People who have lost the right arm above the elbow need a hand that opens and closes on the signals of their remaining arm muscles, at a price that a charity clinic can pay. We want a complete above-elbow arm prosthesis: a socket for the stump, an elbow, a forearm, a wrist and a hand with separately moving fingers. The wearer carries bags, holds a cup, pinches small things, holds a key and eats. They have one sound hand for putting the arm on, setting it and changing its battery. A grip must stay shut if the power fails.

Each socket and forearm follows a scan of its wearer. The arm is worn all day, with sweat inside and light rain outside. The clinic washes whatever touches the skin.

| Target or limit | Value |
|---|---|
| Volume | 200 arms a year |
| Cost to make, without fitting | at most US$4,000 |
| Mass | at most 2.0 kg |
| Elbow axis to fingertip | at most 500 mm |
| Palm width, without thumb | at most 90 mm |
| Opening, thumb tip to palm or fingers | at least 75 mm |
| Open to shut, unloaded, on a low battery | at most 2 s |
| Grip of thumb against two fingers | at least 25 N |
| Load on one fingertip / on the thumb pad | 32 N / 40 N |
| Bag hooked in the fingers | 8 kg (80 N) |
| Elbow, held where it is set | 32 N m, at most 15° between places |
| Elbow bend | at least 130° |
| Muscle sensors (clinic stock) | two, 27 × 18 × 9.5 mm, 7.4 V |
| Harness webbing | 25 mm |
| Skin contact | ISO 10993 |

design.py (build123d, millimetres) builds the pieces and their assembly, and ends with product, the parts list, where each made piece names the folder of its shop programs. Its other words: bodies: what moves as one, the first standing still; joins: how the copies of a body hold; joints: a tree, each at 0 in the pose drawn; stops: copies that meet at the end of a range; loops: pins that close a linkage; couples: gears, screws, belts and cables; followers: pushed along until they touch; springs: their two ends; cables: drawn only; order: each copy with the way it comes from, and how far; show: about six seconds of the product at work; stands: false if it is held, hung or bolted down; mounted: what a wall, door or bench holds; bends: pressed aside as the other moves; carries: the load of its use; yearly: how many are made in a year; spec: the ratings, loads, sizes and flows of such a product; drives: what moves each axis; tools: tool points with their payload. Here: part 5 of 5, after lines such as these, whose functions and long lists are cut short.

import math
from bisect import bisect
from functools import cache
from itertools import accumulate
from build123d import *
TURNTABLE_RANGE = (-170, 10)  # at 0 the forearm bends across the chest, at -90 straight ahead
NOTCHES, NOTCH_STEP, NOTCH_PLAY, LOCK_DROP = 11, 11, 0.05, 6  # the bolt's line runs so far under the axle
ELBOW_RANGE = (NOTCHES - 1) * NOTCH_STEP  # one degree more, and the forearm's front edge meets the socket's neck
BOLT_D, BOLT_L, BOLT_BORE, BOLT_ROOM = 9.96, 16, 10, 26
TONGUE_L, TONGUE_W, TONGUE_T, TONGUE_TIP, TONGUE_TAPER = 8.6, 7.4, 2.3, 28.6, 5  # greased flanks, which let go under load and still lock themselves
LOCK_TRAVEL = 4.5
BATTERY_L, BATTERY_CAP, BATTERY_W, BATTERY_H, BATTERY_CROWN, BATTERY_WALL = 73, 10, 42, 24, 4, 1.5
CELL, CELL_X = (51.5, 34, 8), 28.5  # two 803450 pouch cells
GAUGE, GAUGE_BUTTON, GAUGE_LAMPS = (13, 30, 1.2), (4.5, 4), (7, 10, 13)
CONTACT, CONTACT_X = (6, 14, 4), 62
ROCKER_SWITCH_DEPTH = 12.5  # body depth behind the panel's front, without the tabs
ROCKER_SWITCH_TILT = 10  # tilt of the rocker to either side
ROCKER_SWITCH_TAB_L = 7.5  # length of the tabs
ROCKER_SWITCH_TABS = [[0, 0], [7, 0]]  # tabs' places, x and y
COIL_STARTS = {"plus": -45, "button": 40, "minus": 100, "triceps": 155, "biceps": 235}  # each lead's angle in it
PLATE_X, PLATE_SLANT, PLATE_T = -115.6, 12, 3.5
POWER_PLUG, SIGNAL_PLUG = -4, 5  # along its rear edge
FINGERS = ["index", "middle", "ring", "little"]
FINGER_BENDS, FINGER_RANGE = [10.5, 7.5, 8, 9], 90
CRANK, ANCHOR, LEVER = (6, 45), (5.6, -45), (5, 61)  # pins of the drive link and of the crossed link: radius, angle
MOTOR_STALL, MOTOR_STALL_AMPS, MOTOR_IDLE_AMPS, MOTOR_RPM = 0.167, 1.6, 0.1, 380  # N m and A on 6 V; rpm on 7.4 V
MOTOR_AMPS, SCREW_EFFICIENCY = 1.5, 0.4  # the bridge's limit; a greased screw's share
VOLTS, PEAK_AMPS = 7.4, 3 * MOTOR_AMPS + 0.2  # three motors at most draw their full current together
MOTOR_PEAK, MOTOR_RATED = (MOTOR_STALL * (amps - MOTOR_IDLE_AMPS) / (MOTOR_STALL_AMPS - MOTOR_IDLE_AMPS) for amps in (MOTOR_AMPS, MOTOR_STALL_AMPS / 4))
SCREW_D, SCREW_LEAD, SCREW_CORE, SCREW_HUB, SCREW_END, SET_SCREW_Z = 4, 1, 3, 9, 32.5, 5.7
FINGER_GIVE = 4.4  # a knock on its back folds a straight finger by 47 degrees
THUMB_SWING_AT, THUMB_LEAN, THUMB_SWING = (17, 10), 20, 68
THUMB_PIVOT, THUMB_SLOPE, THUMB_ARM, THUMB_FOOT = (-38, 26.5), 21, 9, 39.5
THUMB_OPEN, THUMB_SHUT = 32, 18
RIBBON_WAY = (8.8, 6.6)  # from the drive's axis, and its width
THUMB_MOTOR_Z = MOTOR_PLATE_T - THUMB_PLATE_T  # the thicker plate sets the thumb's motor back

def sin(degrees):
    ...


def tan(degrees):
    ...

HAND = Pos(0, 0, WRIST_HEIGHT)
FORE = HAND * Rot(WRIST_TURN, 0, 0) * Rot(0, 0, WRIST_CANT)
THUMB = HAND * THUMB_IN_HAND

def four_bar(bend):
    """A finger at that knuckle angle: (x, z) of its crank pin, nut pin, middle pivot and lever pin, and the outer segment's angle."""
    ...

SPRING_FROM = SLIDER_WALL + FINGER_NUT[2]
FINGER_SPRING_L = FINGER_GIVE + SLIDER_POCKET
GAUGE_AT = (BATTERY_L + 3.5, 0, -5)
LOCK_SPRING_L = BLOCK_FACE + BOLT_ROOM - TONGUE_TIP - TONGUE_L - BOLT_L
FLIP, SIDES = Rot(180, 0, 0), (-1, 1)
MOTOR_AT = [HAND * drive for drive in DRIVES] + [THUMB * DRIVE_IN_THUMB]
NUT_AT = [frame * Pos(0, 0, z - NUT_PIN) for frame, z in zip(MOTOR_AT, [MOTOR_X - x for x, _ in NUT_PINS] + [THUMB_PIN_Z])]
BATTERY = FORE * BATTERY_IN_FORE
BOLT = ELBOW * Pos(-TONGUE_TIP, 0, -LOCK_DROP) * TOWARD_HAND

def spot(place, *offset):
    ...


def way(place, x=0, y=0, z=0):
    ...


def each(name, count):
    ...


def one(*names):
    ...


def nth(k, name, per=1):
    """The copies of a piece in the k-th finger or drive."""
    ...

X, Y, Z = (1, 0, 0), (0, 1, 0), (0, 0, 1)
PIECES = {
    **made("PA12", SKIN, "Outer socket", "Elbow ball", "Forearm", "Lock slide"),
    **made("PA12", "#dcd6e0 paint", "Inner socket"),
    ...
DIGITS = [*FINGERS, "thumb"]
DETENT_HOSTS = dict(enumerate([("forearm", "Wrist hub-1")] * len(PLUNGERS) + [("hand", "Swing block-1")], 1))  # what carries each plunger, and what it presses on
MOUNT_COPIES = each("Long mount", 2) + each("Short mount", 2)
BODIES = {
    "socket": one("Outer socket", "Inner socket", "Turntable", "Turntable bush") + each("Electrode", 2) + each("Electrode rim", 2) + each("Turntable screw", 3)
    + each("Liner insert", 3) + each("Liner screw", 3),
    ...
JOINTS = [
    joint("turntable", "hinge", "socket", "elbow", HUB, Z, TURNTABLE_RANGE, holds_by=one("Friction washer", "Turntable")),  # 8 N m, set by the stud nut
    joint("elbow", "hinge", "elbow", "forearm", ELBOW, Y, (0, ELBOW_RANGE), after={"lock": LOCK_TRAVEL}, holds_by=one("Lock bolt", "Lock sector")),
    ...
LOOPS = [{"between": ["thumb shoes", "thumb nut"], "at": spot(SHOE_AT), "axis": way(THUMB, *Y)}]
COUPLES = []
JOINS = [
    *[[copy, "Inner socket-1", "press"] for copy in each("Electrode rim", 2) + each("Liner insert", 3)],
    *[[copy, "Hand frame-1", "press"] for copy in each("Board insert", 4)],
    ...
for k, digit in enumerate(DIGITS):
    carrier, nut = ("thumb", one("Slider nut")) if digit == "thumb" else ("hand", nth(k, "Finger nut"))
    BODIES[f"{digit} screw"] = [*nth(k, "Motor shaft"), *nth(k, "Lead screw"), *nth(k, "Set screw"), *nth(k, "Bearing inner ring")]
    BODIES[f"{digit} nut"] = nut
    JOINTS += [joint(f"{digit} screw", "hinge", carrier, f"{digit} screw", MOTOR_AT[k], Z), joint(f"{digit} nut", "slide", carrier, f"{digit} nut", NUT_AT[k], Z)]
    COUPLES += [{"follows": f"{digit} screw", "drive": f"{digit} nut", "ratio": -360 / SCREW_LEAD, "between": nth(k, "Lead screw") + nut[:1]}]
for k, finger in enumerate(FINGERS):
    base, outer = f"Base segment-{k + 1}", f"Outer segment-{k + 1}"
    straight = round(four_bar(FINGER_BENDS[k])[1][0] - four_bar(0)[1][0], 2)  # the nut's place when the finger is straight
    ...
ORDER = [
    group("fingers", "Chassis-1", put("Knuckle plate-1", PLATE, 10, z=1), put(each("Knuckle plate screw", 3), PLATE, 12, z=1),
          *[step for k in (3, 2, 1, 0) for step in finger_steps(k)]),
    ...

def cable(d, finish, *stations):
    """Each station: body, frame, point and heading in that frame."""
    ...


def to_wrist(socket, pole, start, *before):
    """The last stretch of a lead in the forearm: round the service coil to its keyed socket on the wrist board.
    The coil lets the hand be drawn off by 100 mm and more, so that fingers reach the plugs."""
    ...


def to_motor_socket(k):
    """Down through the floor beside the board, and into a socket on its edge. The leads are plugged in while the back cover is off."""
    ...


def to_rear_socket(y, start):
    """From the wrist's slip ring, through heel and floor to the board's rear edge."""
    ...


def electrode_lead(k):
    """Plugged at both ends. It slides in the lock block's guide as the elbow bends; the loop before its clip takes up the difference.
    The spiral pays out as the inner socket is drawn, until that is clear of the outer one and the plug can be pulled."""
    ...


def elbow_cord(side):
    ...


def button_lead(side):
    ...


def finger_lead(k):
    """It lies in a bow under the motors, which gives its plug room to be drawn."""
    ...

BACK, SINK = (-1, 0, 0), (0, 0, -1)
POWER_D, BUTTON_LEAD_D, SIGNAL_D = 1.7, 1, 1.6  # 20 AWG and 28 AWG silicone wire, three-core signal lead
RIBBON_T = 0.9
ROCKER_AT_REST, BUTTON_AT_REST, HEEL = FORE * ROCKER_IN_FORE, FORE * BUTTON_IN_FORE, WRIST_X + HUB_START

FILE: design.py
TAB_END = -ROCKER_SWITCH_DEPTH - ROCKER_SWITCH_TAB_L
CUP_Z, TAB_X, GAUGE_X = -BATTERY_H - CONTACT[2] - 2, CELL_X + CELL[0] / 2 + 2.25, GAUGE_AT[0] - GAUGE[2] / 2
# Electrics. One rail: 7.4 V (6 to 8.4), 4.7 A peak, from two cells through the protection module (with thermistor; it cuts off at 5.5 A, under the 6 A of contacts
# and slip ring), the pack's contacts and the rocker switch in the plus lead to J1 of the wrist board, and through two poles of the slip ring to J6 of the control board,
# where fuse F1 (5 A) and clamp diode D1 guard it. The rocker switch is the stop: it cuts all five drives. The pack is taken out to be charged through its contacts.
# U7 makes 3.3 V, 0.1 A, for the controller with its radio (U1) and the five Hall encoders.
# Index, middle, ring, little and thumb motors: bridges U2 to U6 (4.1 A, from 4.5 V), sockets J1 to J5. Each bridge holds its motor to 1.5 A, and the controller
# lets three at most squeeze at a time; on a low pack it no longer closes the hand, and opens it only on the wearer's signal.
# A flat lead carries the motor's two poles, 3.3 V, ground and both encoder channels.
# There are no brakes: the screws lock themselves. After power-up no motor turns until the wearer signals to open. Each digit then breaks loose at up to 1.5 A,
# three at a time, and runs on at a third of that until its stop stalls it, which zeroes its encoder.
# Both electrodes take 7.4 V at J2 and J3 of the wrist board, behind its resettable fuse (50 mA). Their two signals and the mode button (J4) pass the slip ring's
# other three poles to J7 of the control board.
CABLES = [
    *[electrode_lead(k) for k in range(2)],
    *[cable(1.4, colour, ("forearm", BATTERY, (TAB_X, side * y, BATTERY_WALL - BATTERY_H + (k + 0.5) * CELL[2]), X), ("forearm", BATTERY, (GAUGE_X, side * 12.5, z), X))
      for k, y, z in ((0, 11, -16), (1, 11, -10.5)) for side, colour in zip(SIDES, ("black plastic", "red plastic"))],
    *[cable(POWER_D, colour, ("forearm", BATTERY, (GAUGE_X - 1.5, side * 3.5, -12), BACK), ("forearm", BATTERY, (CONTACT_X, side * 3.5, CONTACT[2] + 2 - BATTERY_H), SINK))
      for side, colour in zip(SIDES, ("black plastic", "red plastic"))],
    cable(POWER_D, "red plastic", ("forearm", BATTERY, (CONTACT_X, 3.5, CUP_Z), SINK), ("forearm", FORE, (112, 9, -6), X), ("forearm", FORE, (150, 8, 0), X),
          ("forearm", ROCKER_AT_REST, (0, 0, TAB_END), Z)),
    cable(POWER_D, "red plastic", *to_wrist("battery", 2.5, COIL_STARTS["plus"], ("forearm", ROCKER_AT_REST, (*ROCKER_SWITCH_TABS[1], TAB_END), SINK), ("forearm", FORE, (168, 10, -1), (-0.8, 0.8, -0.7)),
                                            ("forearm", FORE, (146, 18, -22), BACK), ("forearm", FORE, (126, 19, -17), (-1, 0, 0.3)), ("forearm", FORE, (108, 14, -9), (-1, -0.3, 0.2)))),
    cable(POWER_D, "black plastic", ("forearm", BATTERY, (CONTACT_X, -3.5, CUP_Z), SINK),
          *to_wrist("battery", -2.5, COIL_STARTS["minus"], ("forearm", FORE, (112, -3, -5), X), ("forearm", FORE, (119, -10, -6), (0, -1, -0.1)),
                    ("forearm", FORE, (112, -17, -6), (-1, 0, 0.1)))),
    *[button_lead(side) for side in SIDES],
    *[cable(POWER_D, colour, *to_rear_socket(side - POWER_PLUG, 3 + side)) for side, colour in zip(SIDES, ("red plastic", "black plastic"))],
    cable(SIGNAL_D, "grey plastic", *to_rear_socket(-SIGNAL_PLUG, -3)),
    *[finger_lead(k) for k in range(4)],
    cable(RIBBON_T, "grey plastic", *[("thumb", MOTOR_AT[4], (RIBBON_WAY[0] - RIBBON_T, 0, z), Z) for z in (THUMB_MOTOR_Z - 26, 20)],
          ("thumb", MOTOR_AT[4], (8, -7, 26.5), (0.1, -1, 0)),
          ("hand", HAND, (-63, 27, 6), (-1, -0.5, -0.4)), ("hand", HAND, (-71, 13, 8), (-1, -0.2, 0)),  # a bow in the boot pays out as the thumb opens and swings
          ("hand", HAND, (-80, 19.5, -3), SINK), ("hand", HAND, (-82, 19.5, -9), SINK), *to_motor_socket(4)),
    *[elbow_cord(side) for side in SIDES],  # knotted inside both shells, and long enough for the elbow's whole bend
]


def drive(k, arm, stroke, swing):
    """A digit's ratings from its motor. At its peak the screw pulls 390 N, which gives 34 N in the tripod grip; arm is its least lever."""
    gain = 2 * math.pi * SCREW_EFFICIENCY * arm / SCREW_LEAD
    return {"joint": DIGITS[k], "by": nth(k, "Gear motor") + nth(k, "Motor shaft"), "rated": round(MOTOR_RATED * gain, 2), "peak": round(MOTOR_PEAK * gain, 2),
            "speed": round(swing * MOTOR_RPM / 60 * SCREW_LEAD / stroke)}


FINGER_ARM, FINGER_STROKE = CRANK[0] * sin(CRANK[1]), four_bar(FINGER_RANGE)[1][0] - four_bar(0)[1][0]
THUMB_STROKE = 2 * THUMB_ARM * tan((THUMB_OPEN + THUMB_SHUT) / 2)
SEATED = {f"{finger} give": 0 for finger in FINGERS}  # the springs hold the sliders on their nuts, unless a finger is knocked shut
PINCH = {**SEATED, "index": 39, "middle": 50, "ring": 72, "little": 76, "thumb": 0}  # thumb against the index finger
OPEN, RELAXED = {**SEATED, **{finger: -bend for finger, bend in zip(FINGERS, FINGER_BENDS)}, "thumb": -18}, {**SEATED, **dict.fromkeys(DIGITS, 0)}
RAISED = {"elbow": 8 * NOTCH_STEP, "turntable": -40, "wrist": 90}
product = {
    "name": "KalArm above-elbow myoelectric prosthesis",
    "yearly": 200,
    "pieces": PIECES,
    "bodies": BODIES,
    "joins": JOINS,
    "joints": JOINTS,
    "loops": LOOPS,
    "couples": COUPLES,
    "followers": [{"joint": f"detent {k}", "between": [f"Plunger ball-{k}", face], "toward": -1} for k, (_, face) in DETENT_HOSTS.items()],
    "stops": [*[{"joint": "turntable", "at": end, "between": one("Turntable stop", "Turntable")} for end in TURNTABLE_RANGE],
              {"joint": "elbow", "at": 0, "between": one("Forearm", "Elbow ball")}, {"joint": "elbow", "at": ELBOW_RANGE, "between": one("Side bar", "Elbow ball")},
              *[{"joint": finger, "at": -FINGER_BENDS[k], "between": [*nth(k, "Base segment"), MOUNT_COPIES[k]]} for k, finger in enumerate(FINGERS)],
              *[{"joint": f"{finger} give", "at": end, "between": nth(k, "Finger nut") + nth(k, "Slider")} for k, finger in enumerate(FINGERS) for end in (0, FINGER_GIVE)],
              *[{"joint": "lock", "at": end, "between": one("Slide pin", "Forearm")} for end in (0, LOCK_TRAVEL)],
              *[{"joint": "thumb swing", "at": end, "between": one("Swing stop", "Thumb post")} for end in (-THUMB_LEAN, THUMB_SWING - THUMB_LEAN)]],
    "springs": [{"copy": "Lock spring-1", "from": ["bolt", spot(BOLT, 0, 0, TONGUE_L + BOLT_L)], "to": ["forearm", spot(BOLT, 0, 0, TONGUE_L + BOLT_L + LOCK_SPRING_L)]},
                *[{"copy": f"Finger spring-{k + 1}", "from": [f"{finger} nut", spot(NUT_AT[k], 0, 0, SPRING_FROM)],
                   "to": [f"{finger} slider", spot(NUT_AT[k], 0, 0, SPRING_FROM + FINGER_SPRING_L)]} for k, finger in enumerate(FINGERS)]],
    "bends": [["Thumb boot-1", copy] for copy in one("Thumb shell", "Thumb housing", "Thumb screw", "Thumb pivot") + each("Thumb cheek", 2)],
    "drives": [*[drive(k, FINGER_ARM, FINGER_STROKE, FINGER_RANGE) for k in range(4)], drive(4, THUMB_ARM, THUMB_STROKE, THUMB_OPEN + THUMB_SHUT)],
    "tools": [{"on": "Knuckle plate-1", "at": spot(HAND, PLATE_X - 20, 0, 10), "payload_kg": 8}],  # hooked in the fingers, whose screws lock themselves
    "cables": CABLES,
    "order": ORDER,
    "show": [
        {"move": {"power": 2 * ROCKER_SWITCH_TILT}, "seconds": 0.2},
        {"move": {**OPEN, "lock": LOCK_TRAVEL, "thumb swing": 10}, "seconds": 0.6},
        {"move": RAISED, "seconds": 1.4},
        {"move": {**RAISED, **OPEN, "lock": 0, "thumb swing": 0}, "seconds": 0.5},
        {"move": {**RAISED, **PINCH}, "seconds": 1.4},
        {"move": {**RAISED, **OPEN, "lock": LOCK_TRAVEL}, "seconds": 1.4},
        {"move": {**RELAXED, **dict.fromkeys(RAISED, 0)}, "seconds": 1.4},
        {"move": {"lock": 0, "power": 0}, "seconds": 0.3},
    ],
    "stands": False,
    "mounted": ["Inner socket-1"],  # worn on the stump, with a harness that the fitter sews
    "carries": [{"on": ["Knuckle plate-1"], "newtons": 80, "way": way(FORE, x=-1)}],  # a bag, with the arm hanging
    "spec": {
        "grams": 1780,
        "volts": VOLTS,
        "loads": [{"on": "Fingertip-2", "newtons": 32, "way": list(SINK)}, {"on": "Thumb pad-1", "newtons": 40, "way": way(THUMB, *Z)},
                  {"on": "Knuckle plate-1", "newtons": 80, "way": list(SINK)}, {"joint": "elbow", "newton_metres": 32}],
    },
}
